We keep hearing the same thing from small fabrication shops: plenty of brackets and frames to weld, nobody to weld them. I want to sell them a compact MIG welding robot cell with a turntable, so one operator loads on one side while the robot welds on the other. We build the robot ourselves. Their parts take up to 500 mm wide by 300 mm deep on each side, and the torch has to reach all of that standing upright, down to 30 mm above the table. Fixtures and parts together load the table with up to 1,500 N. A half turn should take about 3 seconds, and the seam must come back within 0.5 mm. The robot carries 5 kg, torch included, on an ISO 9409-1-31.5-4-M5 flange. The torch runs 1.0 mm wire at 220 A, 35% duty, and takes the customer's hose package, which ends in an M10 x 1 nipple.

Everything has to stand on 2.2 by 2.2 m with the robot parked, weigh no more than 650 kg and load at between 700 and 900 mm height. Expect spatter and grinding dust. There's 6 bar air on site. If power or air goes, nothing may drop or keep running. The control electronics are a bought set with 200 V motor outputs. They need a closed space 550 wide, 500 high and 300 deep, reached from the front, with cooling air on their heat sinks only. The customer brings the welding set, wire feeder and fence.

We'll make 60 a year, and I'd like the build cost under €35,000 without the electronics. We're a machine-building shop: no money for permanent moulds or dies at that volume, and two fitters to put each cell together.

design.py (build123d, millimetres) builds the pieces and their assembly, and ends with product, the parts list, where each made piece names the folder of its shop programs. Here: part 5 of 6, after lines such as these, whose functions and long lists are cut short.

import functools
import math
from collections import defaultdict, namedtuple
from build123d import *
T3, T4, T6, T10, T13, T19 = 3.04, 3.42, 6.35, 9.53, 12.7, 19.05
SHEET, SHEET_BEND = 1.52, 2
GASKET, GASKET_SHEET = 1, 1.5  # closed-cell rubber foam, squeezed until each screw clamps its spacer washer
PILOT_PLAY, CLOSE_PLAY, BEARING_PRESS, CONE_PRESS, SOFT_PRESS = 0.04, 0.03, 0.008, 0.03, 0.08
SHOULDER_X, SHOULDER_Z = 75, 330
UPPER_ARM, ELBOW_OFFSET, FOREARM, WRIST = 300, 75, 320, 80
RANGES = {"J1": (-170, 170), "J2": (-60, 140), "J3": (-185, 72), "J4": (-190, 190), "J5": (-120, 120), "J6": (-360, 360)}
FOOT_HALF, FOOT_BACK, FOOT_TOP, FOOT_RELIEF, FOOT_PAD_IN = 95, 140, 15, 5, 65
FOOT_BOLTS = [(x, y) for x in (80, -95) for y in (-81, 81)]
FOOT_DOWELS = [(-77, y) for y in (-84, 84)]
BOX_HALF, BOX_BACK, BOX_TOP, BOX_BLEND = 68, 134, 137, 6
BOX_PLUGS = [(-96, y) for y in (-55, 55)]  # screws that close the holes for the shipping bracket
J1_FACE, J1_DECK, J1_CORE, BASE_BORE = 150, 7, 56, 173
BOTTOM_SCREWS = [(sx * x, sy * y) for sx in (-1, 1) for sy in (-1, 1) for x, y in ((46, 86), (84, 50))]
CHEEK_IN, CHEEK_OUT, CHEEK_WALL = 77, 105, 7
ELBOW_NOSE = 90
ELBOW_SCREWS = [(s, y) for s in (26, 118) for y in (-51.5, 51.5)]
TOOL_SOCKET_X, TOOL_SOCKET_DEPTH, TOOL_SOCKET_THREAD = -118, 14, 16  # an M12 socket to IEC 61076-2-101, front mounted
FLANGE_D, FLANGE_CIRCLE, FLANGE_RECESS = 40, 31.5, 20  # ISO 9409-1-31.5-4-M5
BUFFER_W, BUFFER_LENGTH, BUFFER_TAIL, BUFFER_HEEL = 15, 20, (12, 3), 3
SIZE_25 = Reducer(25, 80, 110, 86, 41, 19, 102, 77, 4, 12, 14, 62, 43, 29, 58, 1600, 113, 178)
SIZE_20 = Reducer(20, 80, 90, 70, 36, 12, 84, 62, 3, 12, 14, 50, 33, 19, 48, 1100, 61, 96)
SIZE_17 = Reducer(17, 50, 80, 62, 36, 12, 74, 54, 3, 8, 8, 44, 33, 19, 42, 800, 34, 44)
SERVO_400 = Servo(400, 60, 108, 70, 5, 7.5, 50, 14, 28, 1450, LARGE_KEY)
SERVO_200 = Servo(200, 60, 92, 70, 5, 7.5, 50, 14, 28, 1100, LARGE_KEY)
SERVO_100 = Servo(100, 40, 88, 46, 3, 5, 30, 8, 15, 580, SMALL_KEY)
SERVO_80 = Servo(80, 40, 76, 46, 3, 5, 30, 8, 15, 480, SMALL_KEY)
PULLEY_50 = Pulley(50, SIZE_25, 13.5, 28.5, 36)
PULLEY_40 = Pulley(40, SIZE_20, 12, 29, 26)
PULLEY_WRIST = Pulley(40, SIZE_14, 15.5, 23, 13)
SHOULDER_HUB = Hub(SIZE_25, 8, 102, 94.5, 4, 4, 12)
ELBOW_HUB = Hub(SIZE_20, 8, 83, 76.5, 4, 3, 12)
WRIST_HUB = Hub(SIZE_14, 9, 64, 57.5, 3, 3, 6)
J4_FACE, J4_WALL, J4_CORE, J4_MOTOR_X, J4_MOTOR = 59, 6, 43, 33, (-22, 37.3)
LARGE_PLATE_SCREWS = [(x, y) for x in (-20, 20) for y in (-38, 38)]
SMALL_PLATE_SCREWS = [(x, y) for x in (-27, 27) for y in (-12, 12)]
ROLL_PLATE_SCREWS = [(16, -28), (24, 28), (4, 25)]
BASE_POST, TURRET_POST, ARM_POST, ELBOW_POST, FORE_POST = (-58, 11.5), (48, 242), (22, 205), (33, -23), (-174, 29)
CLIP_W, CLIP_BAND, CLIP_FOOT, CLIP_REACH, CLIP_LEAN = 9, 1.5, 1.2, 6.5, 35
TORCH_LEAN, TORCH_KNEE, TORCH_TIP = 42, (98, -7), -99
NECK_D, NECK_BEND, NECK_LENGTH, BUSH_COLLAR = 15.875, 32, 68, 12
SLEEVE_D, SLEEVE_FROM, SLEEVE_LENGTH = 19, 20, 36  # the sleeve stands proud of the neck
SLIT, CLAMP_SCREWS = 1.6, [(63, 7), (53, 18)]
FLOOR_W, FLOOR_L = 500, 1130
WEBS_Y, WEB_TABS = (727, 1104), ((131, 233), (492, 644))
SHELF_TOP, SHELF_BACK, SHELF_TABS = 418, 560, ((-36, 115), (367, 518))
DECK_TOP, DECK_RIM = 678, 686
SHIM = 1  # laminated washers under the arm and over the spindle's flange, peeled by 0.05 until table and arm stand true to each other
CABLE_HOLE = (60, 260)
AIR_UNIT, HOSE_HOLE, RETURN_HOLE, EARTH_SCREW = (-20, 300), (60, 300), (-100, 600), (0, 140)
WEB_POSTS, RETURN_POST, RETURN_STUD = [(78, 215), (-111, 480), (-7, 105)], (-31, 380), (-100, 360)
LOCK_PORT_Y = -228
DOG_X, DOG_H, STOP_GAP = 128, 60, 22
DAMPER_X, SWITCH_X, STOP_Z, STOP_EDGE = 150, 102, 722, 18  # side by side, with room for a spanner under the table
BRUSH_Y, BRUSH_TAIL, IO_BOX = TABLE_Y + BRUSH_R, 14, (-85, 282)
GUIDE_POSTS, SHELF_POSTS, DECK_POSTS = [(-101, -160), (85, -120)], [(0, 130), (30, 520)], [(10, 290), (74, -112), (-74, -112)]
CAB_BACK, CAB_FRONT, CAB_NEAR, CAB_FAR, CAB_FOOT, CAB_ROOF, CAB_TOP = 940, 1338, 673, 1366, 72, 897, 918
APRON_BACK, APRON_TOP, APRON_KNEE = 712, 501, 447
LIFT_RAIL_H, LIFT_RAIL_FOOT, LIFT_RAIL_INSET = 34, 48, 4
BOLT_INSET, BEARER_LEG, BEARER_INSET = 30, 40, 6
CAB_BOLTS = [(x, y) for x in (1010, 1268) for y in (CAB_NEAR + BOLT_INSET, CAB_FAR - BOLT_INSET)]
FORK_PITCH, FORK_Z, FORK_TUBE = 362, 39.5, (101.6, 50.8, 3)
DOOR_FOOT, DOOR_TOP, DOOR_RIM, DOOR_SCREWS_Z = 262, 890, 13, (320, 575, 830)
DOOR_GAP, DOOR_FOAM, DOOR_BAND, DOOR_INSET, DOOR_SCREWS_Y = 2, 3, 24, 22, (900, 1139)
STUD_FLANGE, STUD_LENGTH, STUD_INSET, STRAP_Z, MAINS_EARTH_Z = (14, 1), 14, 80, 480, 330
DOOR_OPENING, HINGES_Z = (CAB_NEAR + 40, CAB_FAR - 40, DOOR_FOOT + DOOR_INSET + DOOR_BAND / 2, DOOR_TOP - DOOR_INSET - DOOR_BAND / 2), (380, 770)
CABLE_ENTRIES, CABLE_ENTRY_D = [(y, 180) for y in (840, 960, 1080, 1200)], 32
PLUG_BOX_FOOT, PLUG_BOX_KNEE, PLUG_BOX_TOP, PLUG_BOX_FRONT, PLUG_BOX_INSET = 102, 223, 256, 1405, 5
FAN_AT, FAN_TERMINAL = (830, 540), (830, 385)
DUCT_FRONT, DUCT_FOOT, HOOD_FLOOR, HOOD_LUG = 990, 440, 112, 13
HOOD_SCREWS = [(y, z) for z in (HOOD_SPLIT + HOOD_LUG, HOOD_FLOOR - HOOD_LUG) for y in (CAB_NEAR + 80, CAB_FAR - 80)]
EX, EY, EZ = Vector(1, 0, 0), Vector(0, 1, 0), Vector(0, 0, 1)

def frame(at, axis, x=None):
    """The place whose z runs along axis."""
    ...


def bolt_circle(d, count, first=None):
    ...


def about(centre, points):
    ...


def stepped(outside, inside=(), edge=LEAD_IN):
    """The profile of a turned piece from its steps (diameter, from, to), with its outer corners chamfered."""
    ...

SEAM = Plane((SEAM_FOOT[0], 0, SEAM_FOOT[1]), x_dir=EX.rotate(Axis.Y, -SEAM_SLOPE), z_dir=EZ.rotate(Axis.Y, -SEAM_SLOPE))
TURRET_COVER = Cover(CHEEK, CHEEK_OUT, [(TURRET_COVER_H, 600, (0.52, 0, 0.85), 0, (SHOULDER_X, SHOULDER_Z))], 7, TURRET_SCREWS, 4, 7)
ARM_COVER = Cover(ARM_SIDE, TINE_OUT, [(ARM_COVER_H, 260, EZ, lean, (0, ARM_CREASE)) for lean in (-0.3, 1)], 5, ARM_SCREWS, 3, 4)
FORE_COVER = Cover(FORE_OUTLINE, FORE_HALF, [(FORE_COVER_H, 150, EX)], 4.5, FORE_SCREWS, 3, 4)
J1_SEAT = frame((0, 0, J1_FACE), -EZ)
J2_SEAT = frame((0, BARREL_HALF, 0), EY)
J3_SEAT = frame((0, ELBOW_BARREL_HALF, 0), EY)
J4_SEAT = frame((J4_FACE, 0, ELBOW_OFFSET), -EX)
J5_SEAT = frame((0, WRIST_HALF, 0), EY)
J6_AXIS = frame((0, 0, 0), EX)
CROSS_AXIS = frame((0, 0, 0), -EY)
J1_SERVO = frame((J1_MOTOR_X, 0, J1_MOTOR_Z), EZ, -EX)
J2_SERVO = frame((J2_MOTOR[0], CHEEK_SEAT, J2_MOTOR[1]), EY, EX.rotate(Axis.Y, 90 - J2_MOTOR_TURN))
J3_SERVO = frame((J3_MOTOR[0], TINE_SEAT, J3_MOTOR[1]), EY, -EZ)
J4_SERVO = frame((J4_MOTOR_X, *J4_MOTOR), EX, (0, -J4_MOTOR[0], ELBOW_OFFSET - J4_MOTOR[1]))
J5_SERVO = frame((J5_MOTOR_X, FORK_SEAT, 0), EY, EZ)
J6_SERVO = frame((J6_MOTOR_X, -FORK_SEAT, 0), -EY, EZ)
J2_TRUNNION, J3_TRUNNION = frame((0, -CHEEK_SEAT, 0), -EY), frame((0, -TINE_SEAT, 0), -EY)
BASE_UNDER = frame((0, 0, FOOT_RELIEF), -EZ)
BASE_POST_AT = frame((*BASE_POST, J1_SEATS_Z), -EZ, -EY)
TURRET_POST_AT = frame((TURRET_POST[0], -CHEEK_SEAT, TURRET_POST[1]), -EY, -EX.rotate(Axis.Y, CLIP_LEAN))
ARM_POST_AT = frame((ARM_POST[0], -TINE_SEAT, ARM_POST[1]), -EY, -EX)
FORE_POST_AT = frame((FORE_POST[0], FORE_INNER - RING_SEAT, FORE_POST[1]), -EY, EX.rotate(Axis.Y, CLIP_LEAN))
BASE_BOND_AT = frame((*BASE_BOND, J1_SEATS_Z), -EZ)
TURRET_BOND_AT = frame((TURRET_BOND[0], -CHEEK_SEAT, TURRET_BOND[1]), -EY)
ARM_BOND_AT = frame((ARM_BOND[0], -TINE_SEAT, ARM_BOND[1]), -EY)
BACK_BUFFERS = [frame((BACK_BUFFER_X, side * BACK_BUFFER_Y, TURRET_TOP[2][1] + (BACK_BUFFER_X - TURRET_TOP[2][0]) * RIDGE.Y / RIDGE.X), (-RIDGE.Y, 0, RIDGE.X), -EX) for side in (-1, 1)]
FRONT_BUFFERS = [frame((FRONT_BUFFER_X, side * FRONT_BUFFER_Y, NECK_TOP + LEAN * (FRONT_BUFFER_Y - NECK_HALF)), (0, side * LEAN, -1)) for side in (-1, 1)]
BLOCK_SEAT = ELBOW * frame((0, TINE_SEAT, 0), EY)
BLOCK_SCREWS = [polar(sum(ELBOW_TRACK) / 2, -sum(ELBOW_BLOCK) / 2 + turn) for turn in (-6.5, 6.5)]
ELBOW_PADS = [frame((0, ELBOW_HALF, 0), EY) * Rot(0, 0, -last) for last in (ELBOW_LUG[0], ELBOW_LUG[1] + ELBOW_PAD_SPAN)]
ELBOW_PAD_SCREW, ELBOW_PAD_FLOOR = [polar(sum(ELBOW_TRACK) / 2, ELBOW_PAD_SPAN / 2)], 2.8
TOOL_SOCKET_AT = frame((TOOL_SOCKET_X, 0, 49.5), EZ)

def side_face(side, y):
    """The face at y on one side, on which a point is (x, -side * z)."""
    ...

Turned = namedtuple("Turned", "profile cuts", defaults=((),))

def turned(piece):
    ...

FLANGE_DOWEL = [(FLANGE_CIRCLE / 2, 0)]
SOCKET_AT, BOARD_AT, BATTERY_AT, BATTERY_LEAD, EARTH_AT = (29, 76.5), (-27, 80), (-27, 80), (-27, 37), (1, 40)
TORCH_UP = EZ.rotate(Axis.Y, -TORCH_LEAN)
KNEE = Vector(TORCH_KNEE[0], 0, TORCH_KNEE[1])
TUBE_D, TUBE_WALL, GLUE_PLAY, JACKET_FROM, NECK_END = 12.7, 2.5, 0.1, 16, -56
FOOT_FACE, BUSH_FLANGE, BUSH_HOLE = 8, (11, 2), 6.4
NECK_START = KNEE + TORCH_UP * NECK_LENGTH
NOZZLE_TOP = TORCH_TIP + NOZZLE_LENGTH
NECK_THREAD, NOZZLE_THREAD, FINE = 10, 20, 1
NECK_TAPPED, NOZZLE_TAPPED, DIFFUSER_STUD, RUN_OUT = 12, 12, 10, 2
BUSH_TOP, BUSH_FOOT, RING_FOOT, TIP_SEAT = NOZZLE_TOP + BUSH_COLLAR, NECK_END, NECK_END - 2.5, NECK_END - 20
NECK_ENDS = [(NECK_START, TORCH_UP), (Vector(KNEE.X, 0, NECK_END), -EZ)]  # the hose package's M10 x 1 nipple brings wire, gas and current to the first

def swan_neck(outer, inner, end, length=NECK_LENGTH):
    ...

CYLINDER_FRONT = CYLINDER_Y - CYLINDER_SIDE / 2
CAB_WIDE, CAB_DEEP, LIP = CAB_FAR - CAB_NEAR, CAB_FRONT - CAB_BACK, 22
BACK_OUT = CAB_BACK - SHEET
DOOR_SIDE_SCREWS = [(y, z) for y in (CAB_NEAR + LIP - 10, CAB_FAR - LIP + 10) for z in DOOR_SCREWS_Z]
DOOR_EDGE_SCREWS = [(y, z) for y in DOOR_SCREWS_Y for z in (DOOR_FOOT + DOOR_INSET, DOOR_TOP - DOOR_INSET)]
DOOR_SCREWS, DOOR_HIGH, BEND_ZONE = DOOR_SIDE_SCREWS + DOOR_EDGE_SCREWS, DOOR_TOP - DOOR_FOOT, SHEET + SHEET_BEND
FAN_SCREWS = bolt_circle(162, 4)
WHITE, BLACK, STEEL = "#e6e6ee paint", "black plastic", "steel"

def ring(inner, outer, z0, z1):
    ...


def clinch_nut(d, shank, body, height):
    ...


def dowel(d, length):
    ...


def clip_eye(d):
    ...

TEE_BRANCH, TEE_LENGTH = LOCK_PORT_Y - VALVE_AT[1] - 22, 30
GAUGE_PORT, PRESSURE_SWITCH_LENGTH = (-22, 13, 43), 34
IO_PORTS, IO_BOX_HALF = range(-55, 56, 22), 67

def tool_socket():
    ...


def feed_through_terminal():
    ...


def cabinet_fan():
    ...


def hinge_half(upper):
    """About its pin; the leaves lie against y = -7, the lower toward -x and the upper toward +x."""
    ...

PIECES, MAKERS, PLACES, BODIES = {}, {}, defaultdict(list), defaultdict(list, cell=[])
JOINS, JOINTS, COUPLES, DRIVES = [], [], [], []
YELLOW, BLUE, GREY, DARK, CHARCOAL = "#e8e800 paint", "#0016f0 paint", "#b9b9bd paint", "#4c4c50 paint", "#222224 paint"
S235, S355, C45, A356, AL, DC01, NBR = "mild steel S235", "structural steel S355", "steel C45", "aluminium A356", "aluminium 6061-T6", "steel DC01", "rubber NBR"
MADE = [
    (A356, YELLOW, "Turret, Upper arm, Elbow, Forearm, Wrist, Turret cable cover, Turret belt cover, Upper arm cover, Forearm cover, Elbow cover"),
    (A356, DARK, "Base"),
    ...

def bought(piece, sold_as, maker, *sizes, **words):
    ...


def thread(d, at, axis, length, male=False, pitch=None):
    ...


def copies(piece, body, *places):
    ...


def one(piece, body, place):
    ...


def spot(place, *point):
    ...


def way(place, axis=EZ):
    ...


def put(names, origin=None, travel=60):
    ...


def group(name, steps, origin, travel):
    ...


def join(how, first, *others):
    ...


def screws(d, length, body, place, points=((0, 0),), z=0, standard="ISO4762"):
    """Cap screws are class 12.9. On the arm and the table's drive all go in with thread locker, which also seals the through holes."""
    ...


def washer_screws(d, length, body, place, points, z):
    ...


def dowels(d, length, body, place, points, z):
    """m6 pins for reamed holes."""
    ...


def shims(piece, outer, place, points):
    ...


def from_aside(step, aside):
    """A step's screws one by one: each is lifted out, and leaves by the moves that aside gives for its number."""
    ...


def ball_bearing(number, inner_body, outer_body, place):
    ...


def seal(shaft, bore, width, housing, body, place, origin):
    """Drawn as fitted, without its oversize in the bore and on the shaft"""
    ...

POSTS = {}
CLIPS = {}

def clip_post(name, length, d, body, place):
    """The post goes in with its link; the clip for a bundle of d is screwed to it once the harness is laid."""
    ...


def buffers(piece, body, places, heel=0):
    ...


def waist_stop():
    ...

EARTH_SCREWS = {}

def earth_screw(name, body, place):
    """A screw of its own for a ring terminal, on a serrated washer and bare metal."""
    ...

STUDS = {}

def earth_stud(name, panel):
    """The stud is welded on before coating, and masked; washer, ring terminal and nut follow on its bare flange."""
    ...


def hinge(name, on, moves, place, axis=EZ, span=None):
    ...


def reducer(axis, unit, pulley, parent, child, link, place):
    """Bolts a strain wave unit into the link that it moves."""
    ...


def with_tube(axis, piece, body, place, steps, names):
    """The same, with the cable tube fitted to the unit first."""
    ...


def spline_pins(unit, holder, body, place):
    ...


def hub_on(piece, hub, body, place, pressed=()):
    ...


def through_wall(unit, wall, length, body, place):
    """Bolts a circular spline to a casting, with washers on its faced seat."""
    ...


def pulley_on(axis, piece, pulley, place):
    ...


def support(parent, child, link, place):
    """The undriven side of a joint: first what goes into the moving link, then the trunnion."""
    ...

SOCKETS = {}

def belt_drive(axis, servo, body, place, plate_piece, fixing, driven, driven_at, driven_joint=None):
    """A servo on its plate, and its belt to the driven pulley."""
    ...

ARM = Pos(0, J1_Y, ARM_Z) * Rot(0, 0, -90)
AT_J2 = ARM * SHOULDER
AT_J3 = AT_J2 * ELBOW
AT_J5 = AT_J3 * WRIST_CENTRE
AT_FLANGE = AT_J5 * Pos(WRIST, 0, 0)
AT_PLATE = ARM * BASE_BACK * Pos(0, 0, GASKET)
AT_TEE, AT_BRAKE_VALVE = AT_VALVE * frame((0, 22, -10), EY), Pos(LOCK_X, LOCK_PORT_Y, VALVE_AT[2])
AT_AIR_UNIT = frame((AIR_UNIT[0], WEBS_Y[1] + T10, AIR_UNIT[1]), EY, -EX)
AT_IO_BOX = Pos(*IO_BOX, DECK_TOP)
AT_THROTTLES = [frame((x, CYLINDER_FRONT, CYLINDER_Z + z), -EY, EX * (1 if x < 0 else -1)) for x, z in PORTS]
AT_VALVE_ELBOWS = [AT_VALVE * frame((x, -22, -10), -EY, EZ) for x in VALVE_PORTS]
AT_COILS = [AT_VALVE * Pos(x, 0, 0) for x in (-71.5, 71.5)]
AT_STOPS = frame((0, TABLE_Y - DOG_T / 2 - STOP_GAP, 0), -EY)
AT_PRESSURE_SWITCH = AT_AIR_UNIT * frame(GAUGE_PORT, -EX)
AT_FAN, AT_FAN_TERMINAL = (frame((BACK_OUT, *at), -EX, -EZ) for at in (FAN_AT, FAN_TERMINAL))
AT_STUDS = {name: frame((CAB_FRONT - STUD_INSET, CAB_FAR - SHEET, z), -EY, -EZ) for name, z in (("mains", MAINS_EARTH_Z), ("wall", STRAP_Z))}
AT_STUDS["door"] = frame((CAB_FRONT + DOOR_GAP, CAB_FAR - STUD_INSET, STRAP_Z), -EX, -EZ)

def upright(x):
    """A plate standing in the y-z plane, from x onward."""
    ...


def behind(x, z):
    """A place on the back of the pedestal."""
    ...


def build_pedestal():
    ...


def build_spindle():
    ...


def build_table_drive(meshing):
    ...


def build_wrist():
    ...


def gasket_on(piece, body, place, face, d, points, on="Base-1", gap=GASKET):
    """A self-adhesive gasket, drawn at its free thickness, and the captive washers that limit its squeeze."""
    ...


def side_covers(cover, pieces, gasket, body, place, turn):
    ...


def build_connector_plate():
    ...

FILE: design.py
def build_arm():
    # Just past both ends of their ranges, J1, J2 and J3 meet padded stops.
    hinge("J1", "cell", "turret", ARM * J1_SEAT, -EZ, RANGES["J1"])
    hinge("J2", "turret", "upper arm", AT_J2, EY, RANGES["J2"])
    hinge("J3", "upper arm", "elbow", AT_J3, EY, RANGES["J3"])
    hinge("J4", "elbow", "forearm", AT_J3 * J4_SEAT, -EZ, RANGES["J4"])
    hinge("J5", "forearm", "wrist", AT_J5, EY, RANGES["J5"])
    hinge("J6", "wrist", "flange", AT_FLANGE, EX, RANGES["J6"])
    JOINTS.extend([{**{k: v for k, v in j.items() if k != "range"}, "name": j["name"] + " input", "moves": j["name"] + " input"} for j in JOINTS[-6:]])
    hinge("cross shaft", "wrist", "cross shaft", AT_J5 * CROSS_AXIS)
    seats = ARM * J1_SEAT, AT_J2 * J2_SEAT, AT_J3 * J3_SEAT, AT_J3 * J4_SEAT, AT_J5 * J5_SEAT
    servos = ARM * J1_SERVO, ARM * J2_SERVO, AT_J2 * J3_SERVO, AT_J3 * J4_SERVO, AT_J5 * J5_SERVO, AT_J5 * J6_SERVO
    forward = way(ARM, EX)
    base, turret, upper_arm = one("Base", "cell", ARM), one("Turret", "turret", ARM), one("Upper arm", "upper arm", AT_J2)
    elbow, forearm = one("Elbow", "elbow", AT_J3), one("Forearm", "forearm", AT_J5)

    # J1
    unit = with_tube("J1", "Waist cable tube", "turret", seats[0], *reducer("J1", SIZE_25, PULLEY_50, "cell", "turret", turret, seats[0]))
    pins = spline_pins(SIZE_25, base, "cell", seats[0])
    bench = [put(turret), *unit, *buffers("Back buffer", "turret", [ARM * at for at in BACK_BUFFERS])]
    fitting, pulley = pulley_on("J1", "Large pulley", PULLEY_50, seats[0])
    steps = [put(base), put(pins, EZ, 20), *waist_stop(), *group("turret", bench, EZ, 80)]
    steps += [through_wall(SIZE_25, J1_DECK, 16, "cell", seats[0]), *fitting]
    steps.append(put(copies("Long spacer", "cell", *[servos[0] * Pos(x, y, T6) for x, y in LARGE_PLATE_SCREWS]), -EZ, 150))
    fixing = screws(4, 14, "cell", servos[0] * Rot(180, 0, 0), LARGE_PLATE_SCREWS)
    steps += belt_drive("J1", SERVO_400, "cell", servos[0], "Large motor plate", fixing, pulley, seats[0])
    steps += [clip_post("base", 110, 10, "cell", ARM * BASE_POST_AT), *earth_screw("base", "cell", ARM * BASE_BOND_AT)]

    # J2
    inside, trunnion = support("turret", "upper arm", upper_arm, AT_J2 * J2_TRUNNION)
    bench = [put(upper_arm), *reducer("J2", SIZE_25, PULLEY_50, "turret", "upper arm", upper_arm, seats[1])[0], *inside, *buffers("Stop buffer", "upper arm", [AT_J2 * at for at in FRONT_BUFFERS], BUFFER_HEEL)]
    tine = AT_J2 * BLOCK_SEAT * Pos(0, 0, -CHEEK_WALL)
    stop = one("Elbow stop", "upper arm", tine * Pos(0, 0, -T6))
    bench += [put(stop, way(tine, -EZ), 20), screws(6, 12, "upper arm", tine, BLOCK_SCREWS, CHEEK_WALL)]
    fitting, pulley = pulley_on("J2", "Large pulley", PULLEY_50, seats[1])
    steps += [*group("upper arm", bench, EZ, 160), *hub_on("Shoulder hub", SHOULDER_HUB, "turret", seats[1]), *trunnion, *fitting]
    fixing = screws(4, 12, "turret", servos[1], LARGE_PLATE_SCREWS, T6)
    steps += belt_drive("J2", SERVO_400, "turret", servos[1], "Large motor plate", fixing, pulley, seats[1])
    steps += [clip_post("turret", 10, 9, "turret", ARM * TURRET_POST_AT), *earth_screw("turret", "turret", ARM * TURRET_BOND_AT)]

    # J3
    inside, trunnion = support("upper arm", "elbow", elbow, AT_J3 * J3_TRUNNION)
    hub = hub_on("Elbow hub", ELBOW_HUB, "upper arm", seats[2])
    pins = spline_pins(SIZE_17, elbow, "elbow", seats[3])  # for J4
    bench = [put(elbow), put(pins, forward, 40), *reducer("J3", SIZE_20, PULLEY_40, "upper arm", "elbow", elbow, seats[2])[0], *inside]
    for at in (AT_J3 * pad for pad in ELBOW_PADS):
        bench += [put(one("Elbow pad", "elbow", at), way(at), 20), screws(3, 8, "elbow", at, ELBOW_PAD_SCREW, ELBOW_PAD_FLOOR)]
    fitting, pulley = pulley_on("J3", "Middle pulley", PULLEY_40, seats[2])
    steps += [*group("elbow", bench, EZ, 130), *hub, *trunnion, *fitting]
    fixing = screws(4, 12, "upper arm", servos[2], LARGE_PLATE_SCREWS, T6)
    steps += belt_drive("J3", SERVO_200, "upper arm", servos[2], "Large motor plate", fixing, pulley, seats[2])
    steps += [clip_post("upper arm", 10, 8, "upper arm", AT_J2 * ARM_POST_AT), *earth_screw("upper arm", "upper arm", AT_J2 * ARM_BOND_AT)]

    # J4
    bench = [put(forearm), *with_tube("J4", "Roll cable tube", "forearm", seats[3], *reducer("J4", SIZE_17, PULLEY_40, "elbow", "forearm", forearm, seats[3]))]
    socket = bought("Tool socket", "M12 panel socket, 4 poles, mounting thread M16x1.5, with cap and JST GH header", tool_socket, finish=YELLOW, grams=22, threads=[thread(TOOL_SOCKET_THREAD, (0, 0, 0), -EZ, 8, True)])
    bench += [put(one(socket, "forearm", AT_J5 * TOOL_SOCKET_AT), EZ), clip_post("forearm", 30, 6, "forearm", AT_J5 * FORE_POST_AT) | {"travel": 90}]
    fitting, pulley = pulley_on("J4", "Middle pulley", PULLEY_40, seats[3])
    steps.append(seal(SIZE_17.outer, SIZE_17.outer + 10, 6, elbow, "elbow", AT_J3 * frame((ELBOW_NOSE, 0, ELBOW_OFFSET), -EX), forward))
    steps += [*group("forearm", bench, forward, 90), through_wall(SIZE_17, J4_WALL, 14, "elbow", seats[3]), *fitting]
    steps.append(put(copies("Short spacer", "elbow", *[servos[3] * Pos(x, y, T3) for x, y in ROLL_PLATE_SCREWS]), way(seats[3]), 130))
    fixing = screws(4, 10, "elbow", servos[3] * Rot(180, 0, 0), [(x, -y) for x, y in ROLL_PLATE_SCREWS])
    drive = belt_drive("J4", SERVO_100, "elbow", servos[3], "Roll motor plate", fixing, pulley, seats[3])
    drive[1] = {"put": ["@J4 motor"], "path": [way(ARM, Vector(-12, 0, 0)), way(ARM, Vector(-20, 0, 14)), way(ARM, Vector(-120, 0, 20))]}
    steps += [*drive, clip_post("elbow", 80, 7, "elbow", servos[3] * frame((*ELBOW_POST, 0), -EZ))]

    # J5 and J6
    bench, cross_side, cross_pulley = build_wrist()
    (pressing, fitting), pulley = pulley_on("J5", "Wrist pulley", PULLEY_WRIST, seats[4])
    rings = ball_bearing("6804", "J5 input", "forearm", seats[4] * Pos(0, 0, WRIST_HUB.wall + WRIST_HUB.thick - 7))
    steps += [*group("wrist", bench, forward, 100), *hub_on("Wrist hub", WRIST_HUB, "forearm", seats[4], [put(rings, way(seats[4])), pressing]), *cross_side, fitting]
    join("press", rings[0], pulley)
    join("press", rings[1], "Wrist hub-1")
    fixing = screws(3, 10, "forearm", servos[4], SMALL_PLATE_SCREWS, T3)
    steps += belt_drive("J5", SERVO_80, "forearm", servos[4], "Small motor plate", fixing, pulley, seats[4])
    fixing = screws(3, 10, "forearm", servos[5], SMALL_PLATE_SCREWS, T3)
    steps += belt_drive("J6", SERVO_80, "forearm", servos[5], "Small motor plate", fixing, cross_pulley, AT_J5, "cross shaft")
    DRIVES[-1]["with"] = "J5"

    # Clips and covers, once the harness is in
    for clip, _, body, at in CLIPS.values():
        steps += [put(clip, way(at), 50), screws(4, 6, body, at, z=CLIP_FOOT)]
    seam, under = AT_J3 * SEAM.location, ARM * BASE_UNDER
    steps += build_connector_plate()
    steps += [*gasket_on("Bottom gasket", "cell", under, under, 4, BOTTOM_SCREWS), put(one("Bottom cover", "cell", under * Pos(0, 0, GASKET)), -EZ)]
    steps += [screws(4, 8, "cell", under, BOTTOM_SCREWS, GASKET + SHEET, "ISO7380"), screws(4, 6, "cell", ARM, BOX_PLUGS, BOX_TOP, "ISO7380")]
    steps += side_covers(TURRET_COVER, ("Turret cable cover", "Turret belt cover"), "Turret gasket", "turret", ARM, Pos())
    steps += side_covers(ARM_COVER, ["Upper arm cover"] * 2, "Upper arm gasket", "upper arm", AT_J2, Rot(0, 0, 180))
    steps += side_covers(FORE_COVER, ["Forearm cover"] * 2, "Forearm gasket", "forearm", AT_J5, Rot(180, 0, 0))
    steps += [*gasket_on("Elbow gasket", "elbow", seam, seam, 4, ELBOW_SCREWS), put(one("Elbow cover", "elbow", seam * Pos(0, 0, GASKET)), way(seam))]
    steps.append(screws(4, 16, "elbow", seam, ELBOW_SCREWS, GASKET + 6))
    pins = dowels(8, 24, "cell", ARM, FOOT_DOWELS, -12 - SHIM)
    join("press", "Top plate-1", *pins)
    bolts = from_aside(screws(10, 30, "cell", ARM, FOOT_BOLTS, FOOT_TOP, "ISO7380"), lambda k: [way(ARM, EY * 2 * FOOT_BOLTS[k][1])])
    return [put(pins, EZ), shims("Foot shim", 26, ARM * Pos(0, 0, -SHIM), FOOT_BOLTS), *group("arm", steps, EZ, 60), *bolts]


def build_torch():
    along, down = AT_FLANGE * J6_AXIS, AT_FLANGE * Pos(KNEE.X, 0, 0)
    foot, clamp = one("Torch foot", "flange", along), AT_FLANGE * side_face(1, SLIT / 2 + T4)
    webs = [one("Torch web", "flange", AT_FLANGE * side_face(-1, SLIT / 2)), one("Torch clamp web", "flange", AT_FLANGE * side_face(-1, -SLIT / 2 - T4))]
    sleeve = one("Torch sleeve", "flange", AT_FLANGE * frame(KNEE + TORCH_UP * SLEEVE_FROM, TORCH_UP))
    neck, jacket = one("Torch neck", "flange", AT_FLANGE), one("Neck jacket", "flange", AT_FLANGE * frame(KNEE, TORCH_UP))
    sleeving = bought("Neck insulation", "soft silicone sleeve 12.5x1.6, 250 C", swan_neck, NECK_D, TUBE_D - SOFT_PRESS, BUSH_TOP, JACKET_FROM, material="silicone", finish="#4c4c50 plastic")
    sleeving = one(sleeving, "flange", AT_FLANGE)
    ceramic = one(bought("Ceramic ring", "steatite insulating washer 13x18.5x2.5", ring, 13, 18.5, RING_FOOT, BUSH_FOOT, finish="white plastic", grams=1), "flange", down)
    diffuser, insulator, bush, nozzle = (one(piece, "flange", down) for piece in ("Gas diffuser", "Nozzle insulator", "Nozzle bush", "Gas nozzle"))
    shape = Turned([(0.5, -22), (2.5, -22), (4, -14), (4, 0), (3, 0), (3, 6), (0.5, 6)])
    tip = bought("Contact tip", "MIG contact tip M6x28 for 1.0 wire", turned, shape, material="copper", finish="copper", threads=[thread(6, (0, 0, 0), EZ, 6, True)])
    liner = one(bought("Wire liner", "coiled steel neck liner 5x2", swan_neck, 5 + SOFT_PRESS, 2, TIP_SEAT + 6.1, finish=STEEL, grams=12), "flange", AT_FLANGE)
    (wide, thick), bolts = BUSH_FLANGE, bolt_circle(FLANGE_CIRCLE, 4)
    shape = Turned(stepped([(BUSH_HOLE - 0.2, -4.8, 0), (wide, 0, thick)], [(5.2, -4.8, thick)], 0))
    collar = bought("Insulating bush", "insulating shoulder bush M5, glass-epoxy laminate G11", turned, shape, finish=BLACK, grams=0.3)
    pin = one(bought("Insulating dowel", "ground glass-fibre dowel 5m6x12", dowel, 5, 12, finish=BLACK, grams=1), "flange", along * Pos(*FLANGE_DOWEL[0], -6))
    PIECES["Torch neck"]["threads"] = [thread(NECK_THREAD, at, -out, NECK_TAPPED, pitch=FINE) for at, out in NECK_ENDS]
    PIECES["Gas diffuser"]["threads"] = [thread(NECK_THREAD, (0, 0, NECK_END + RUN_OUT), EZ, DIFFUSER_STUD - RUN_OUT, True, FINE), thread(6, (0, 0, TIP_SEAT), EZ, 8)]
    PIECES["Nozzle bush"]["threads"] = [thread(NOZZLE_THREAD, (0, 0, NOZZLE_TOP - RUN_OUT), -EZ, NOZZLE_TOP - RUN_OUT - BUSH_FOOT, True, FINE)]
    PIECES["Gas nozzle"]["threads"] = [thread(NOZZLE_THREAD, (0, 0, NOZZLE_TOP), -EZ, NOZZLE_TAPPED, pitch=FINE)]
    for web_plate in webs:
        join("weld", web_plate, foot, sleeve)  # TIG
    join("press", bush, insulator)
    join("glue", neck, jacket, insulator)  # epoxy for 200 C
    join("press", sleeving, neck)
    join("clamp", sleeve, jacket)
    join("glue", pin, "Tool flange-1")  # m6 in H7, with retaining compound
    join("press", liner, diffuser)
    layers = [put(neck), {"put": [sleeving], "along": neck}, put(jacket, way(AT_FLANGE, TORCH_UP)), *group("nozzle bush", [put(bush), put(insulator, EZ, 30)], -EZ, 30)]
    bench = [
        put(foot), put(webs, way(along)), put(sleeve, way(along)), *group("neck", layers, way(AT_FLANGE, -TORCH_UP), 70),
        screws(4, 8, "flange", clamp, [(x, -z) for x, z in CLAMP_SCREWS]),
        put(ceramic, -EZ), put(diffuser, -EZ), put(one(tip, "flange", down * Pos(0, 0, TIP_SEAT)), -EZ), put(nozzle, -EZ), {"put": [liner], "in_place": "threaded"},
    ]
    return [
        put(pin, way(along)),
        put(one("Torch insulator", "flange", along), way(along)),
        *group("torch", bench, way(along), 30),
        put(copies(collar, "flange", *[along * Pos(x, y, FOOT_FACE) for x, y in bolts]), way(along), 12),
        washer_screws(5, 16, "flange", along, bolts, FOOT_FACE + thick),
    ]


def build_cabinet():
    middle = ((CAB_BACK + CAB_FRONT) / 2, (CAB_NEAR + CAB_FAR) / 2)
    opposite = Pos(*middle, 0) * Rot(0, 0, 180) * Pos(-middle[0], -middle[1], 0)
    lengthwise = Plane.XZ.offset(SHEET - CAB_FAR).location
    ends = [Plane.XZ.offset(-y).location for y in (CAB_NEAR + SHEET, CAB_FAR)]
    side = Pos(CAB_BACK, CAB_NEAR, CAB_FOOT)
    sides = copies("Cabinet side", "cell", side, opposite * side)
    floor = one("Cabinet floor", "cell", frame((CAB_BACK, CAB_NEAR + SHEET + SHEET_BEND, CAB_FOOT), EY))
    roof = one("Cabinet lid", "cell", Pos(CAB_BACK, -SHEET_BEND, CAB_ROOF) * lengthwise)
    near = frame((CAB_BACK + BEARER_INSET, CAB_NEAR + SHEET, CAB_FOOT + SHEET), EX), frame((CAB_FRONT - BEARER_INSET, CAB_NEAR + SHEET, CAB_ROOF - SHEET), -EX)
    bearers = [copies("Bearer", "cell", *[turn * at for at in near]) for turn in (Pos(), opposite)]
    back, front = one("Cabinet back", "cell", upright(BACK_OUT)), one("Cabinet front", "cell", upright(CAB_FRONT - SHEET))
    duct, upper, lower, skirt = (one(piece, "cell", lengthwise) for piece in ("Duct wall", "Upper hood", "Lower hood", "Apron"))
    sill = one("Door sill", "cell", Pos(0, -LIP, 0) * lengthwise)
    box = one("Plug box", "cell", Pos(0, -PLUG_BOX_INSET, 0) * lengthwise)
    upper_ends, lower_ends = copies("Upper hood end", "cell", *ends), copies("Lower hood end", "cell", *ends)
    box_ends = copies("Plug box end", "cell", *[Pos(0, s * PLUG_BOX_INSET, 0) * end for s, end in zip((1, -1), ends)])
    lugs = copies("Hood lug", "cell", *[upright(BACK_OUT - T3) * Pos(y, z) * Rot(0, 0, 180 * (z < HOOD_FLOOR)) for y, z in HOOD_SCREWS])
    channels = copies("Plinth channel", "cell", frame((APRON_BACK, CAB_NEAR, 0), EX), frame((CAB_FRONT, CAB_FAR, 0), -EX, -EY))
    tunnels = copies("Fork tunnel", "cell", *[frame(((APRON_BACK + CAB_FRONT + s * FORK_PITCH) / 2, CAB_NEAR + T3, FORK_Z), EY) for s in (-1, 1)])
    door = one("Cabinet door", "cell", Pos(CAB_FRONT + DOOR_GAP, CAB_NEAR, DOOR_FOOT))
    halves = [bought(f"Hinge {name}", f"weld-on lift-off hinge 60, {name} half", hinge_half, name == "socket", material=S235, finish=finish) for name, finish in (("pin", GREY), ("socket", CHARCOAL))]
    pins, sockets = (copies(half, "cell", *[Pos(CAB_FRONT + DOOR_GAP, CAB_FAR + 7, z) for z in HINGES_Z]) for half in halves)
    for k in (0, 1):  # TIG stitches; the seams of the electronics' room are sealed before coating
        join("weld", sides[k], floor, roof, back, front, duct, box_ends[k], *bearers[k])
        join("weld", upper_ends[k], back, upper)
        join("weld", lower_ends[k], lower, skirt)
        join("weld", box_ends[k], box)
        join("weld", channels[k], *tunnels)
    join("weld", duct, back, roof)
    join("weld", front, floor, roof, sill)
    join("weld", lower, *lugs)
    join("weld", sides[1], *pins)
    join("weld", door, *sockets)
    m4, m5, m6 = (bought(f"Clinch nut M{d}", f"CLINCH M{d}", clinch_nut, d, *sizes) for d, *sizes in ((4, 5.4, 7.9, 2), (5, 6.4, 8.7, 2), (6, 8.7, 11, 4)))
    mains_stud, wall_stud, door_stud = earth_stud("mains", sides[1]), earth_stud("wall", sides[1]), earth_stud("door", door)
    walls = []
    for k, inward in enumerate((EY, -EY)):
        door_nuts = copies(m5, "cell", *[frame((CAB_FRONT - SHEET, y, z), -EX) for y, z in DOOR_SIDE_SCREWS[3 * k : 3 * k + 3]])
        low = copies(m6, "cell", *[Pos(x, y, CAB_FOOT + SHEET + T3) for x, y in CAB_BOLTS[k::2]])
        high = copies(m6, "cell", *[frame((x, y, CAB_ROOF - SHEET - T3), -EZ) for x, y in CAB_BOLTS[k::2]])
        for panel, nuts in zip((sides[k], *bearers[k]), (door_nuts, low, high)):
            join("press", panel, *nuts)
        studs = [mains_stud[0], wall_stud[0]] * k
        walls.append(group(f"wall {k + 1}", [put(sides[k]), *studs, put(door_nuts, -EX, 10), put(bearers[k], inward), put(low, EZ, 10), put(high, -EZ, 10)], -inward, 60))
    back_nuts = copies(m4, "cell", *[frame((CAB_BACK, *at), EX) for at in about(FAN_AT, FAN_SCREWS)]) + copies(m5, "cell", *[frame((CAB_BACK, *at), EX) for at in HOOD_SCREWS])
    join("press", back, *back_nuts)
    front_nuts = copies(m5, "cell", *[frame((CAB_FRONT - SHEET, *at), -EX) for at in DOOR_EDGE_SCREWS])
    join("press", front, *front_nuts)
    rail = frame((CAB_BACK + LIFT_RAIL_INSET, CAB_NEAR + SHEET, CAB_ROOF), EX)
    fan = bought("Cabinet fan", "fan 172x51, 24 V 20 W, with leads", cabinet_fan, finish=BLACK, grams=800)
    threads = [thread(12, (0, 0, 0), -EZ, 14, True, 1)]
    terminal = bought("Fan terminal", "panel feed-through terminal, 2 poles, 10 A", feed_through_terminal, finish="green plastic", grams=8, threads=threads)
    rim = [(CABLE_ENTRY_D + 6, -SHEET - 2, -SHEET), (CABLE_ENTRY_D, -SHEET, 0), (CABLE_ENTRY_D + 6, 0, 3)]
    entries = [bought("Cable entry", f"closed membrane grommet M{CABLE_ENTRY_D}, IP67", turned, Turned(stepped(rim)), material=NBR, finish="black rubber")] * (len(CABLE_ENTRIES) - 1)
    entries.append(bought("Earth entry", f"sealing grommet M{CABLE_ENTRY_D} for a 5 mm cable, IP67", turned, Turned(stepped(rim, [(4.6, -SHEET - 2, 3)])), material=NBR, finish="black rubber"))
    shell = [
        put(floor), *walls[0], put(duct, EY), put(roof, EY), *walls[1], *group("back", [put(back), put(back_nuts, EX, 10)], -EX, 60),
        *group("front", [put(front), put(front_nuts, -EX, 10), put(sill, -EX)], EX, 60),
        put(upper_ends, -EX), put(upper, -EX, 250), put(box_ends, EX), put(box, EX, 100), put(pins, EY),
    ]
    fan_hood = [put(lower), put(lower_ends[0], -EY), put(lower_ends[1], EY), put(skirt, -EX, 100), put(lugs, EX, 20)]
    steps = [  # all that follows the shell is fitted after coating; the fan's hood comes off with four screws
        *shell,
        put(one(fan, "cell", AT_FAN), -EX), screws(4, 55, "cell", AT_FAN, FAN_SCREWS, 51),
        put(one(terminal, "cell", AT_FAN_TERMINAL), -EX), put(one("Thin nut M12", "cell", frame((CAB_BACK, *FAN_TERMINAL), EX)), EX),
        *group("fan hood", fan_hood, -EX, 250),
        screws(5, 10, "cell", frame((BACK_OUT - T3, 0, 0), -EX), [(y, -z) for y, z in HOOD_SCREWS]),
        {"put": [one(entry, "cell", frame((CAB_FRONT, *at), EX)) for entry, at in zip(entries, CABLE_ENTRIES)], "in_place": "opened"},
        *group("plinth", [put(channels[0]), put(tunnels, EY), put(channels[1], EY)], -EZ, 60),
        *from_aside(screws(6, 12, "cell", frame((0, 0, CAB_FOOT - T3), -EZ), [(x, -y) for x, y in CAB_BOLTS], standard="ISO7380"), lambda k: [[0, 40 * (-1) ** k, 0], [0, 0, -CAB_FOOT]]),
        put(copies("Lifting rail", "cell", rail, opposite * rail), EZ),
        screws(6, 12, "cell", Pos(), CAB_BOLTS, CAB_ROOF + T3, "ISO7380"),
        *mains_stud[1:], *wall_stud[1:],
        *gasket_on("Door gasket", "cell", upright(CAB_FRONT), upright(CAB_FRONT), 5, DOOR_SCREWS, front, DOOR_GAP),
        {"group": "door", "steps": [put(door), put(sockets, EY), *door_stud]},
        {"put": ["@door"], "path": [[0, 0, 25], [60, 0, 0]]},
        screws(5, 8, "cell", upright(CAB_FRONT), DOOR_SCREWS, DOOR_GAP + SHEET),
    ]
    return group("cabinet", steps, EZ, 100)


def build_cell():
    """Lists every piece and copy, and gives the order of assembly."""
    for material, finish, pieces in MADE:
        for piece in pieces.split(", "):
            folder = piece.lower().replace(" ", "_")
            PIECES[piece] = {"folder": folder, "material": material, "finish": finish}
            MAKERS[piece] = globals()["make_" + folder]
    spindle, meshing, table_top = build_spindle()
    return [*build_pedestal(), *spindle, *build_table_drive(meshing), *table_top, *build_arm(), *build_torch(), *build_cabinet()]


def torch_at(out, side, height, roll=0, lean=0):
    """Joint angles that hold the torch's tip out from J1, to its left and above the table, leaning forward by lean."""
    tip = Vector(WRIST + TORCH_KNEE[0], 0, TORCH_TIP).rotate(Axis.Y, lean)
    x, z = math.hypot(out, side) - SHOULDER_X - tip.X, height - SHOULDER_Z - tip.Z
    span, fore = math.hypot(x, z), math.hypot(FOREARM, ELBOW_OFFSET)
    shoulder = math.degrees(math.atan2(x, z) - math.acos((UPPER_ARM**2 + span**2 - fore**2) / (2 * UPPER_ARM * span)))
    elbow = 90 + math.degrees(math.atan2(ELBOW_OFFSET, FOREARM) - math.acos((UPPER_ARM**2 + fore**2 - span**2) / (2 * UPPER_ARM * fore)))
    angles = math.degrees(math.atan2(side, out)), shoulder, elbow, roll, lean - shoulder - elbow, -1.5 * roll
    return {f"J{k + 1}": round(angle, 1) for k, angle in enumerate(angles)}


#
# The controller's amplifiers, contactors and stop circuit feed the arm through the base socket.
#   200 V three-phase PWM, one amplifier an axis: pins 1-18, straight to the motors; 2.8 A (J1, J2), 1.6 A (J3), 0.9 A (J4 to J6), three times that at peak
#   Brakes: a switched return for each (0.3 A) on pins 19-24, and +24 V from the stop circuit on pin 25. Each can be released alone, and its 33 V suppressor on the junction board lets it close fast
#   +5 V 1 A, from the axis card: pins 26 and 27, over the junction board to the six encoders
#   RS-485: pins 28-45, one screened twisted pair unbroken to each encoder; the screens are earthed in the controller
#   +24 V 0.5 A, one input and one output, from the I/O card: pins 46-49, to the tool socket on the forearm
#   +6 V, from the battery box: over a resettable fuse and a diode on the junction board to the encoders' turn counters
#   Earth: the socket's earth pin, spliced to a screw on the connector plate, base, turret and upper arm, and to each motor, whose plate earths elbow or forearm
# The I/O card also feeds the table's distribution box by its trunk cable (24 V 0.2 A): two end switches on ports 1 and 2, the valve's coils on 3 and 4, the brake valve on 5.
# A stop, an open fence or a power cut opens the contactors and drops all brake and valve outputs: the 5/3 valve joins both chambers to the supply, and the rod brake's spring stops the table.
# The stop circuit's second channel drops the dump valve by a cable of its own, which vents that supply and both chambers with it.
# On restart the soft start fills both chambers through the valve's centre. The rod brake and the valve's coils stay off until the pressure switch has seen 5 bar for two seconds.
# The cabinet's fan takes 24 V 0.9 A from the controller's supply. Mains and fuses are the controller's, and left out with it; its earth comes to a stud in the shell, and a strap bonds the door.
# The welding supply, feeder, gas bottle and hose package are the user's, and connect at the torch's neck and the insulated stud; so is the fence, without which the cell must not run

PHASE_AMPS = {"J1": 2.8, "J2": 2.8, "J3": 1.6, "J4": 0.9, "J5": 0.9, "J6": 0.9}
SIGNAL = "AWG28 PTFE flex"
ENCODER_LEADS = (("+5V", "red", 0.15), ("GND", "black", 0.15), ("VBAT", "orange", 0.01))
DATA_LEADS = (("A", "blue"), ("B", "white"), ("SCREEN", "grey"))

TOOL_LEADS = (("TOOL_24V", "brown", 0.5), ("TOOL_OUT", "white", 0.2), ("TOOL_0V", "blue", 0.5), ("TOOL_IN", "black", 0.01))
# The junction board's connectors: the net on each pin
BOARD_PINS = {
    "J1": [*[f"{axis}_BRAKE" for axis in PHASE_AMPS], "BRAKE_24V", "+5V", "GND"],
    "J2": [net for net, *_ in ENCODER_LEADS] * len(PHASE_AMPS),
    "J3": [net for axis in PHASE_AMPS for net in ("BRAKE_24V", f"{axis}_BRAKE")],
    "J4": ["CELLS", "GND"],
}


def led(place, *points):
    return [spot(place, *point) for point in points]


def tied(post, place, at, along):
    return {"tie": POSTS[post], "at": spot(place, *at), "along": way(place, Vector(along).normalized())}


def clipped(name):
    clip, d, _, place = CLIPS[name]
    return {"by": clip, "at": spot(place, *clip_eye(d)), "along": way(place, EY), "after": clip}


def end_on(copy, by, place, at, out, **words):
    return {"on": copy, "by": by, "at": spot(place, *at), "out": way(place, out), **words}


def earth_ring(name, out):
    screw_copy, place = EARTH_SCREWS[name]
    return end_on(screw_copy, "ring M4", place, (0, 0, 0.5), out, row=way(place))


def arm_harness():
    """Across the joints the wires lie loose and greased in a braid, so that each twists by itself. The thickest, the 1.4 mm pairs, bear 1290 degrees a metre.

    The clips are closed with each joint in the middle of its travel, and only the stretch on its axis is counted:
    J1 170 degrees in 150 mm (1130 a metre), J2 100 in 105 (950), J3 129 in 105 (1230), J4 190 in 170 (1120).
    """
    inner = AT_PLATE * Pos(*SOCKET_AT, T3 - 8)
    pins = {str(k + 1): spot(inner, 4.2 * (k % 7 - 3), 5.5 * (k // 7 - 3), 0) for k in range(49)} | {"PE": spot(inner, 0, -24, 0)}
    ends = {
        "socket": end_on("Base socket-1", "solder", inner, (0, 0, 0), -EZ, pins=pins),  # crimped contacts
        "inlet": {"board": "Junction board-1", "ref": "J1"},
        "encoders": {"board": "Junction board-1", "ref": "J2"},
        "brakes": {"board": "Junction board-1", "ref": "J3"},
        "splice": {"by": "splice", "at": spot(ARM, -92, -4, 20), "along": way(ARM, EX)},
        "tool": end_on("Tool socket-1", "JST GH 4", AT_J5 * TOOL_SOCKET_AT, (0, 0, -TOOL_SOCKET_DEPTH), -EZ, row=way(ARM, EX)),
    }
    ends |= {f"{name} earth": earth_ring(name, out) for name, out in (("plate", -EY), ("base", -EY), ("turret", -EX), ("upper arm", EY))}
    holds = {name: clipped(name) for name in CLIPS}
    holds["window"] = {"by": "tape", "on": "Upper arm-1", "at": spot(AT_J2, -12, -72.5, 165), "along": way(AT_J2)}
    over_joints = [
        ["base", 370, *led(ARM, (-28, 0, 24), (-8, 0, 30), (0, 0, 50), (0, 0, 186), (0, -22, 209), (4, -76, 216), (22, -99, 228)), "turret"],
        ["turret", 460, *led(AT_J2, (-14, -108, -36), (-2, -104, -8), (0, -86, 0), (0, 4, 0), (0, 22, 22), (0, 4, 52), (2, -38, 96), (5, -66, 126), (11, -84, 165)), "upper arm"],
        ["upper arm", 335, *led(AT_J3, (5, -97, -35), (0, -95, -8), (0, -80, 0), (0, 6, 0), (-10, 20, 1), (-26, 18, 4), (-41, 13, 10), (-55, 19, 21), (-58, 34, 35), (-54, 36, 51)), "elbow"],
        ["elbow", 240, *led(AT_J3, (-47, 6, 71), (-30, 0, ELBOW_OFFSET), (23, 0, ELBOW_OFFSET), (124, 0, ELBOW_OFFSET), (143, 0, 84)), "forearm"],
    ]
    runs = [
        *[{"via": run, "cover": "braid"} for run in over_joints],
        ["socket", 115, *led(ARM, (-102, -34, 72), (-88, -14, 40)), "base"],
        ["inlet", 125, *led(ARM, (-95, 40, 86), (-84, 18, 42)), "base"],
        ["encoders", 130, *led(ARM, (-95, 22, 104), (-84, 6, 48)), "base"],
        ["brakes", 100, *led(ARM, (-100, 42, 52), (-86, 16, 28)), "base"],
        ["plate earth", 75, *led(ARM, (-124, -3, 60), (-114, -5, 32)), "splice", 36, "base"],
        ["base earth", 135, *led(ARM, (-68, -4, 123), (-76, -3, 48)), "base"],
        ["turret", 35, *led(ARM, (42, -94, 266)), "turret earth"],
        ["upper arm", 75, *led(AT_J2, (6, -82, 226), (-14, -75, 224)), "upper arm earth"],
        ["upper arm", 105, *led(AT_J2, (6, -87, 223), (-13, -87, 220), (-14, -82, 192)), "window"],
        ["forearm", 70, *led(AT_J5, (-150, 2, 31), (-132, 4, 24), (-121, 3, 20)), "tool"],
    ]
    branches = {  # the hold, the way, and the lengths to the motor's and the encoder's plug
        "J1": ("base", led(ARM, (-15, 0, 15)), 95, 100),
        "J2": ("turret", led(ARM, (24, -94, 226), (18, -68, 220), (28, -36, 224)), 138, 140),
        "J3": ("window", led(AT_J2, (-13, -64, 136), (-12, -36, 96)), 130, 130),
        "J4": ("elbow", led(AT_J3, (-52, 2, 70)), 50, 55),
        "J5": ("forearm", led(AT_J5, (-154, -8, 36), (-146, -22, 34)), 65, 70),
        "J6": ("forearm", led(AT_J5, (-150, 6, 35), (-130, 20, 35), (-108, 26, 33)), 105, 100),
    }
    wires, cables = [["PE", "socket.PE", "splice.1", "AWG18 PTFE 600 V flex green-yellow"]], []
    wires += [["PE", "splice.1", f"{name} earth.1", "AWG20 PTFE 600 V flex green-yellow"] for name in EARTH_SCREWS]
    for k, (axis, amps) in enumerate(PHASE_AMPS.items()):
        motor, encoder, size = f"{axis} motor", f"{axis} encoder", f"AWG{22 if amps > 2 else 24} PTFE 600 V flex"
        ends[motor] = SOCKETS[axis][0] | {"by": "Micro-Fit 2x3", "keyed": "numbered sleeve and branch length"}
        ends[encoder] = SOCKETS[axis][1] | {"by": "JST GH 6", "keyed": "numbered sleeve and branch length"}
        hold, points, power_length, signal_length = branches[axis]
        runs += [[hold, power_length, *points, motor], [hold, signal_length, *points, encoder]]
        wires += [[f"{axis}_{phase}", f"socket.{3 * k + n + 1}", f"{motor}.{n + 1}", f"{size} {colour}", amps] for n, (phase, colour) in enumerate(zip("UVW", ("red", "white", "black")))]
        wires.append(["PE", "splice.1", f"{motor}.4", f"{size} green-yellow"])
        wires += [[BOARD_PINS["J3"][2 * k + n], f"brakes.{2 * k + n + 1}", f"{motor}.{n + 5}", f"{SIGNAL} {colour}", 0.3] for n, colour in enumerate(("yellow", "brown"))]
        wires += [[net, f"encoders.{3 * k + n + 1}", f"{encoder}.{n + 1}", f"{SIGNAL} {colour}", load] for n, (net, colour, load) in enumerate(ENCODER_LEADS)]
        cores = [[f"{axis}_{line}", str(28 + 3 * k + n), str(4 + n), colour, 0.02] for n, (line, colour) in enumerate(DATA_LEADS)]
        cables.append({"kind": "2x0.05 spiral-screened twisted pair robot cable, FEP", "d": 1.4, "from": "socket", "to": encoder, "cores": cores})
    rails = {"+5V": ("red", 0.9), "GND": ("black", 0.9), "BRAKE_24V": ("yellow", 1.8)}
    for n, net in enumerate(BOARD_PINS["J1"]):
        colour, load = rails.get(net, ("brown", 0.3))
        wires.append([net, f"socket.{19 + n}", f"inlet.{n + 1}", f"{'AWG24 PTFE flex' if net in rails else SIGNAL} {colour}", load])
    wires += [[net, f"socket.{46 + n}", f"tool.{n + 1}", f"{SIGNAL} {colour}", load] for n, (net, colour, load) in enumerate(TOOL_LEADS)]
    return {"name": "Arm", "after": "J6 belt-1", "ends": ends, "holds": holds, "runs": runs, "wires": wires, "cables": cables}


def battery_lead():
    return {
        "name": "Battery",
        "after": "Junction board-1",
        "ends": {"cells": end_on("Battery box-1", "lead", AT_PLATE, (*BATTERY_LEAD, T3 - 5), -EZ), "board": {"board": "Junction board-1", "ref": "J4"}},
        "runs": [["cells", 60, *led(AT_PLATE, (BATTERY_LEAD[0], BATTERY_LEAD[1] + 4, -28)), "board"]],
        "wires": [[net, f"cells.{n + 1}", f"board.{n + 1}", f"AWG26 {colour}", 0.01] for n, (net, colour) in enumerate(zip(BOARD_PINS["J4"], ("red", "black")))],
    }


def hose(name, first, last, run, holds=(), d=8):
    return {"name": name, "ends": {"a": first, "b": last}, "holds": dict(holds), "runs": [["a", *run, "b"]], "cables": [{"kind": "blue PU hose", "d": d, "from": "a", "to": "b"}]}


def hoses():
    ports = [end_on(f"Throttle elbow-{k + 1}", "fitting", at, (32, 0, 22), EX) for k, at in enumerate(AT_THROTTLES)]
    valve = [end_on(f"Valve elbow-{k + 1}", "fitting", at, (23, 0, 25), EX) for k, at in enumerate(AT_VALVE_ELBOWS)]
    front = CYLINDER_FRONT - 22
    holds = {"nose": tied("guide 0", Pos(*GUIDE_POSTS[0]), (8, 0, 297), EY)}
    holds |= {name: tied(f"shelf {k}", Pos(*SHELF_POSTS[k]), (-8, 0, 355), EY) for k, name in enumerate(("middle", "rear"))}
    inlet, supply = end_on("Supply tee-1", "fitting", AT_TEE, (0, 0, TEE_LENGTH), EZ), end_on("Air service unit-1", "fitting", AT_AIR_UNIT, (-34, 0, 28), -EX)
    branch, brake = end_on("Supply tee-1", "fitting", AT_TEE, (18, 0, TEE_BRANCH), EX), end_on("Brake valve-1", "fitting", AT_BRAKE_VALVE, (-22, 0, -10), -EX)
    return [
        hose("Cap end hose", ports[0], valve[0], [203, [-207, front, 350], [-141, front, 365], [-116, front, 362]]),
        hose("Rod end hose", ports[1], valve[1], [115, [-50, front, 366], [-73, front, 356]]),
        hose("Brake hose", branch, brake, [175, [-22, LOCK_PORT_Y, 303]], d=6),
        hose("Supply hose", inlet, supply, [57, "nose", 335, [-80, -20, 290], "middle", 405, "rear", 680, *[[HOSE_HOLE[0], y, HOSE_HOLE[1]] for y in WEBS_Y]], holds),
    ]


def flows():
    valve = [(spot(AT_TEE, 0, 0, TEE_LENGTH - 2), spot(at, 21, 0, 25)) for at in AT_VALVE_ELBOWS]
    ports = [(spot(at, 30, 0, 22), spot(at, 0, 0, -12)) for at in AT_THROTTLES]
    gas = {"of": "argon", "bar": 0.2, "in": spot(AT_FLANGE, *NECK_START - TORCH_UP * 5 + EY * 3.5), "out": spot(AT_FLANGE, KNEE.X, 5, TORCH_TIP + 2)}
    brake = {"of": "air", "bar": 6, "in": spot(AT_BRAKE_VALVE, -20, 0, -10), "out": spot(AT_BRAKE_VALVE, 0, 0, 9), "bore": 2}
    return [gas, brake] + [{"of": "air", "bar": 6, "in": first, "out": last, "bore": 4} for first, last in valve + ports]


def table_trunk():
    """Pins 1 to 4 and 6 carry the ports 1 to 5, and pin 8 the spare port; the colours are those of DIN 47100."""
    nets = {"TABLE_AT_1": "white", "TABLE_AT_2": "brown", "VALVE_1": "green", "VALVE_2": "yellow", "IO_24V": "grey", "VALVE_3": "pink", "IO_0V": "blue", "SPARE_PORT": "red"}
    x, y = CABLE_HOLE
    down = [[-45, y + 170, DECK_TOP + 18], [x, y + 80, DECK_TOP + 35], [x, y + 8, DECK_TOP], [x, y + 6, SHELF_TOP + 40], [x, y + 8, SHELF_TOP - 25]]
    out = [[HOSE_HOLE[0] + 6, web_y, HOSE_HOLE[1] + 5] for web_y in WEBS_Y]
    return {
        "name": "Table trunk",
        "after": POSTS["deck 2"],
        "ends": {"box": end_on("Distribution box-1", "M12 8", AT_IO_BOX, (0, IO_BOX_HALF, 18), EY), "controller": {"by": "open", "at": [HOSE_HOLE[0] + 10, FLOOR_L + 10, 120], "out": list(EZ)}},
        "holds": {"shelf": tied("shelf 1", Pos(*SHELF_POSTS[1]), (7, 0, 368), EY), "back": tied("web 0", behind(*WEB_POSTS[0]), (-7, 0, 15), EY)},
        "runs": [["box", 875, *down, "shelf", 725, *out, "back", 100, "controller"]],
        "cables": [{"kind": "8x0.25 PUR cable", "from": "box", "to": "controller", "cores": [[net, str(k + 1), str(k + 1), colour, 0.2] for k, (net, colour) in enumerate(nets.items())]}],
    }


def return_and_earth():
    """The welding current leaves the table by the brush and its own cable, past the bearings and the earthed frame."""
    (x, z), earth = RETURN_HOLE, behind(*EARTH_SCREW)
    stud = end_on("Cap screw M8x12-1", "ring M8", behind(*RETURN_STUD), (0, 0, 25), -EY, row=list(EY), fitted_in_place=True)  # takes the welding supply's work lead
    holds = {"deck": tied("return", Pos(*RETURN_POST), (11, 0, z + 5), EY), "back": tied("web 1", behind(*WEB_POSTS[1]), (11, 0, 15), EY)}
    return [
        {
            "name": "Welding return",
            "after": POSTS["deck 2"],
            "ends": {"brush": end_on("Return brush-1", "lead", Pos(0, BRUSH_Y, DECK_TOP), (0, 0, -BRUSH_TAIL), -EZ), "supply": stud},
            "holds": holds,
            "runs": [["brush", 316, "deck", 900, *[[x, y, z] for y in WEBS_Y], "back", 113, "supply"]],
            "wires": [["WORK", "brush.1", "supply.1", "70 mm2 flex black", 130]],  # 220 A at 35% duty
        },
        {
            "name": "Frame earth",
            "after": POSTS["deck 2"],
            "ends": {"frame": end_on("Cap screw M6x10-1", "ring M6", earth, (0, 0, 0.7), EY, row=list(EY)), "controller": {"by": "open", "at": spot(earth, 0, 100, 25), "out": list(EZ)}},
            "holds": {"back": tied("web 2", behind(*WEB_POSTS[2]), (7, 0, 4), EY)},
            "runs": [["frame", 24, "back", 72, "controller"]],
            "wires": [["PE", "frame.1", "controller.1", "6 mm2 green-yellow"]],
        },
    ]


def table_cables():
    """The M8 ports follow IEC 61076-2-104: +24 V on pin 1, 0 V on pin 3, the signal on pin 4."""
    ports = [end_on("Distribution box-1", "M8 3", AT_IO_BOX, (15, y, 15), EX, keyed="numbered sleeve") for y in IO_PORTS]
    level, kind, found = DECK_TOP + 6, "3x0.25 PUR cable", []
    for k, side in enumerate((1, -1)):
        cores = [[net, pin, pin, colour, 0.02] for net, pin, colour in (("IO_24V", "1", "brown"), (f"TABLE_AT_{k + 1}", "4", "black"), ("IO_0V", "3", "blue"))]
        found.append({
            "name": f"End switch {k + 1}",
            "after": POSTS["deck 2"],
            "ends": {"switch": end_on(f"End switch-{k + 1}", "lead", AT_STOPS, (side * SWITCH_X, STOP_Z, 56.5 - STOP_GAP), EZ), "box": ports[k]},
            "holds": {"deck": tied(f"deck {k + 1}", Pos(*DECK_POSTS[k + 1]), (-6.2 * side, 0, level), EY)},
            "runs": [["switch", 135, [85 * side, -184, 704], [68 * side, -150, level], "deck", *([415, [62, 160, level]] if side > 0 else [440, [-60, 140, level], [0, 190, level + 18], [16, 228, level + 22]]), "box"]],
            "cables": [{"kind": kind, "from": "switch", "to": "box", "cores": cores}],
        })
    ends = {f"coil {k + 1}": end_on(f"Valve coil-{k + 1}", "lead", at, (0, 20, -10), EY) for k, at in enumerate(AT_COILS)}
    ends |= {"coil 3": end_on("Brake valve-1", "lead", AT_BRAKE_VALVE, (0, 50, -11), EY)} | {f"port {k}": ports[k - 1] for k in (3, 4, 5)}
    holds = {
        "nose": tied("guide 0", Pos(*GUIDE_POSTS[0]), (-8, 0, 287), EY),
        "guide": tied("guide 1", Pos(*GUIDE_POSTS[1]), (6.5, 0, 288), EY),
        "shelf": tied("shelf 0", Pos(*SHELF_POSTS[0]), (8.5, 0, 365), EY),
        "deck": tied("deck 0", Pos(*DECK_POSTS[0]), (0, -8.5, level + 14), -EX),
    }
    trunk = ["nose", 360, [-92, -20, 278], "shelf", 500, [*CABLE_HOLE, SHELF_TOP], [*CABLE_HOLE, DECK_TOP - T10], "deck"]
    cables = [{"kind": "2x0.25 PUR cable", "from": f"coil {k}", "to": f"port {k + 2}", "cores": [[f"VALVE_{k}", "1", "4", "black", 0.07], ["IO_0V", "2", "3", "blue", 0.07]]} for k in (1, 2, 3)]
    runs = [["coil 1", 115, "nose"], ["coil 2", 140, [-60, -205, 280], "nose"], trunk, ["deck", 54, "port 3"], ["deck", 53, "port 4"]]
    runs += [["coil 3", 65, "guide", 310, [88, -20, 280], "shelf"], ["deck", 63, "port 5"]]
    return [*found, {"name": "Valve", "after": POSTS["deck 2"], "ends": ends, "holds": holds, "runs": runs, "cables": cables}]


def dump_valve_cable():
    x = AIR_UNIT[0]
    return {
        "name": "Dump valve",
        "after": POSTS["deck 2"],
        "ends": {"coil": end_on("Dump coil-1", "lead", AT_AIR_UNIT, (0, -15, 70), -EY), "controller": {"by": "open", "at": [x, FLOOR_L + 10, 40], "out": list(EZ)}},
        "holds": {"back": tied("web 2", behind(*WEB_POSTS[2]), (-6.5, 0, 15), EY)},
        "runs": [["coil", 200, [x, FLOOR_L + 42, 190], "back", 69, "controller"]],
        "cables": [{"kind": "2x0.25 PUR cable", "from": "coil", "to": "controller", "cores": [["DUMP_24V", "1", "1", "brown", 0.09], ["DUMP_0V", "2", "2", "blue", 0.09]]}],
    }


def pressure_switch_cable():
    x = WEB_POSTS[0][0] + 6.5
    return {
        "name": "Pressure switch",
        "after": POSTS["deck 2"],
        "ends": {"switch": end_on("Pressure switch-1", "lead", AT_PRESSURE_SWITCH, (0, 0, PRESSURE_SWITCH_LENGTH), EZ), "controller": {"by": "open", "at": [x, FLOOR_L + 10, 120], "out": list(EZ)}},
        "holds": {"back": tied("web 0", behind(*WEB_POSTS[0]), (6.5, 0, 9), EY)},
        "runs": [["switch", 135, [x - 4, FLOOR_L + 18, 285], "back", 100, "controller"]],
        "cables": [{"kind": "2x0.25 PUR cable", "from": "switch", "to": "controller", "cores": [["AIR_24V", "1", "1", "brown", 0.01], ["AIR_UP", "2", "2", "black", 0.01]]}],
    }


def cabinet_earth():
    """The building's earth comes in under the plug box. The strap's loop lets the door swing right open."""

    def on_stud(name):
        return end_on(STUDS[name], "ring M6", AT_STUDS[name], (0, 0, STUD_FLANGE[1] + 0.7), EX, row=way(AT_STUDS[name]))

    y, z = CABLE_ENTRIES[-1]
    return [
        {
            "name": "Cabinet earth",
            "after": "Nut M6-2",
            "ends": {"shell": on_stud("mains"), "building": {"by": "open", "at": [CAB_FRONT + 40, y, 40], "out": list(EZ)}},
            "holds": {"entry": {"by": "Earth entry-1", "at": [CAB_FRONT, y, z], "along": list(EX)}},
            "runs": [["shell", 295, [CAB_FRONT - STUD_INSET, y + 70, z + 10], "entry", 165, "building"]],
            "wires": [["PE", "shell.1", "building.1", "6 mm2 green-yellow"]],
        },
        {
            "name": "Door strap",
            "after": "Nut M6-2",
            "ends": {name: on_stud(name) for name in ("wall", "door")},
            "runs": [["wall", 210, spot(AT_STUDS["wall"], 80, 0, 40), "door"]],
            "wires": [["PE", "wall.1", "door.1", "6 mm2 flex green-yellow"]],
        },
    ]


def fan_lead():
    return {
        "name": "Fan",
        "after": "Fan terminal-1",
        "ends": {"fan": end_on("Cabinet fan-1", "lead", AT_FAN, (86, 0, 25), EX), "supply": end_on("Fan terminal-1", "ferrule", AT_FAN_TERMINAL, (-8, 0, 8), -EX, pitch=5, row=list(EY))},
        "runs": [{"via": ["fan", 65, "supply"], "cover": "sleeve"}],
        "wires": [["FAN_24V", "fan.1", "supply.1", "AWG22 red", 0.9], ["FAN_0V", "fan.2", "supply.2", "AWG22 black", 0.9]],
    }
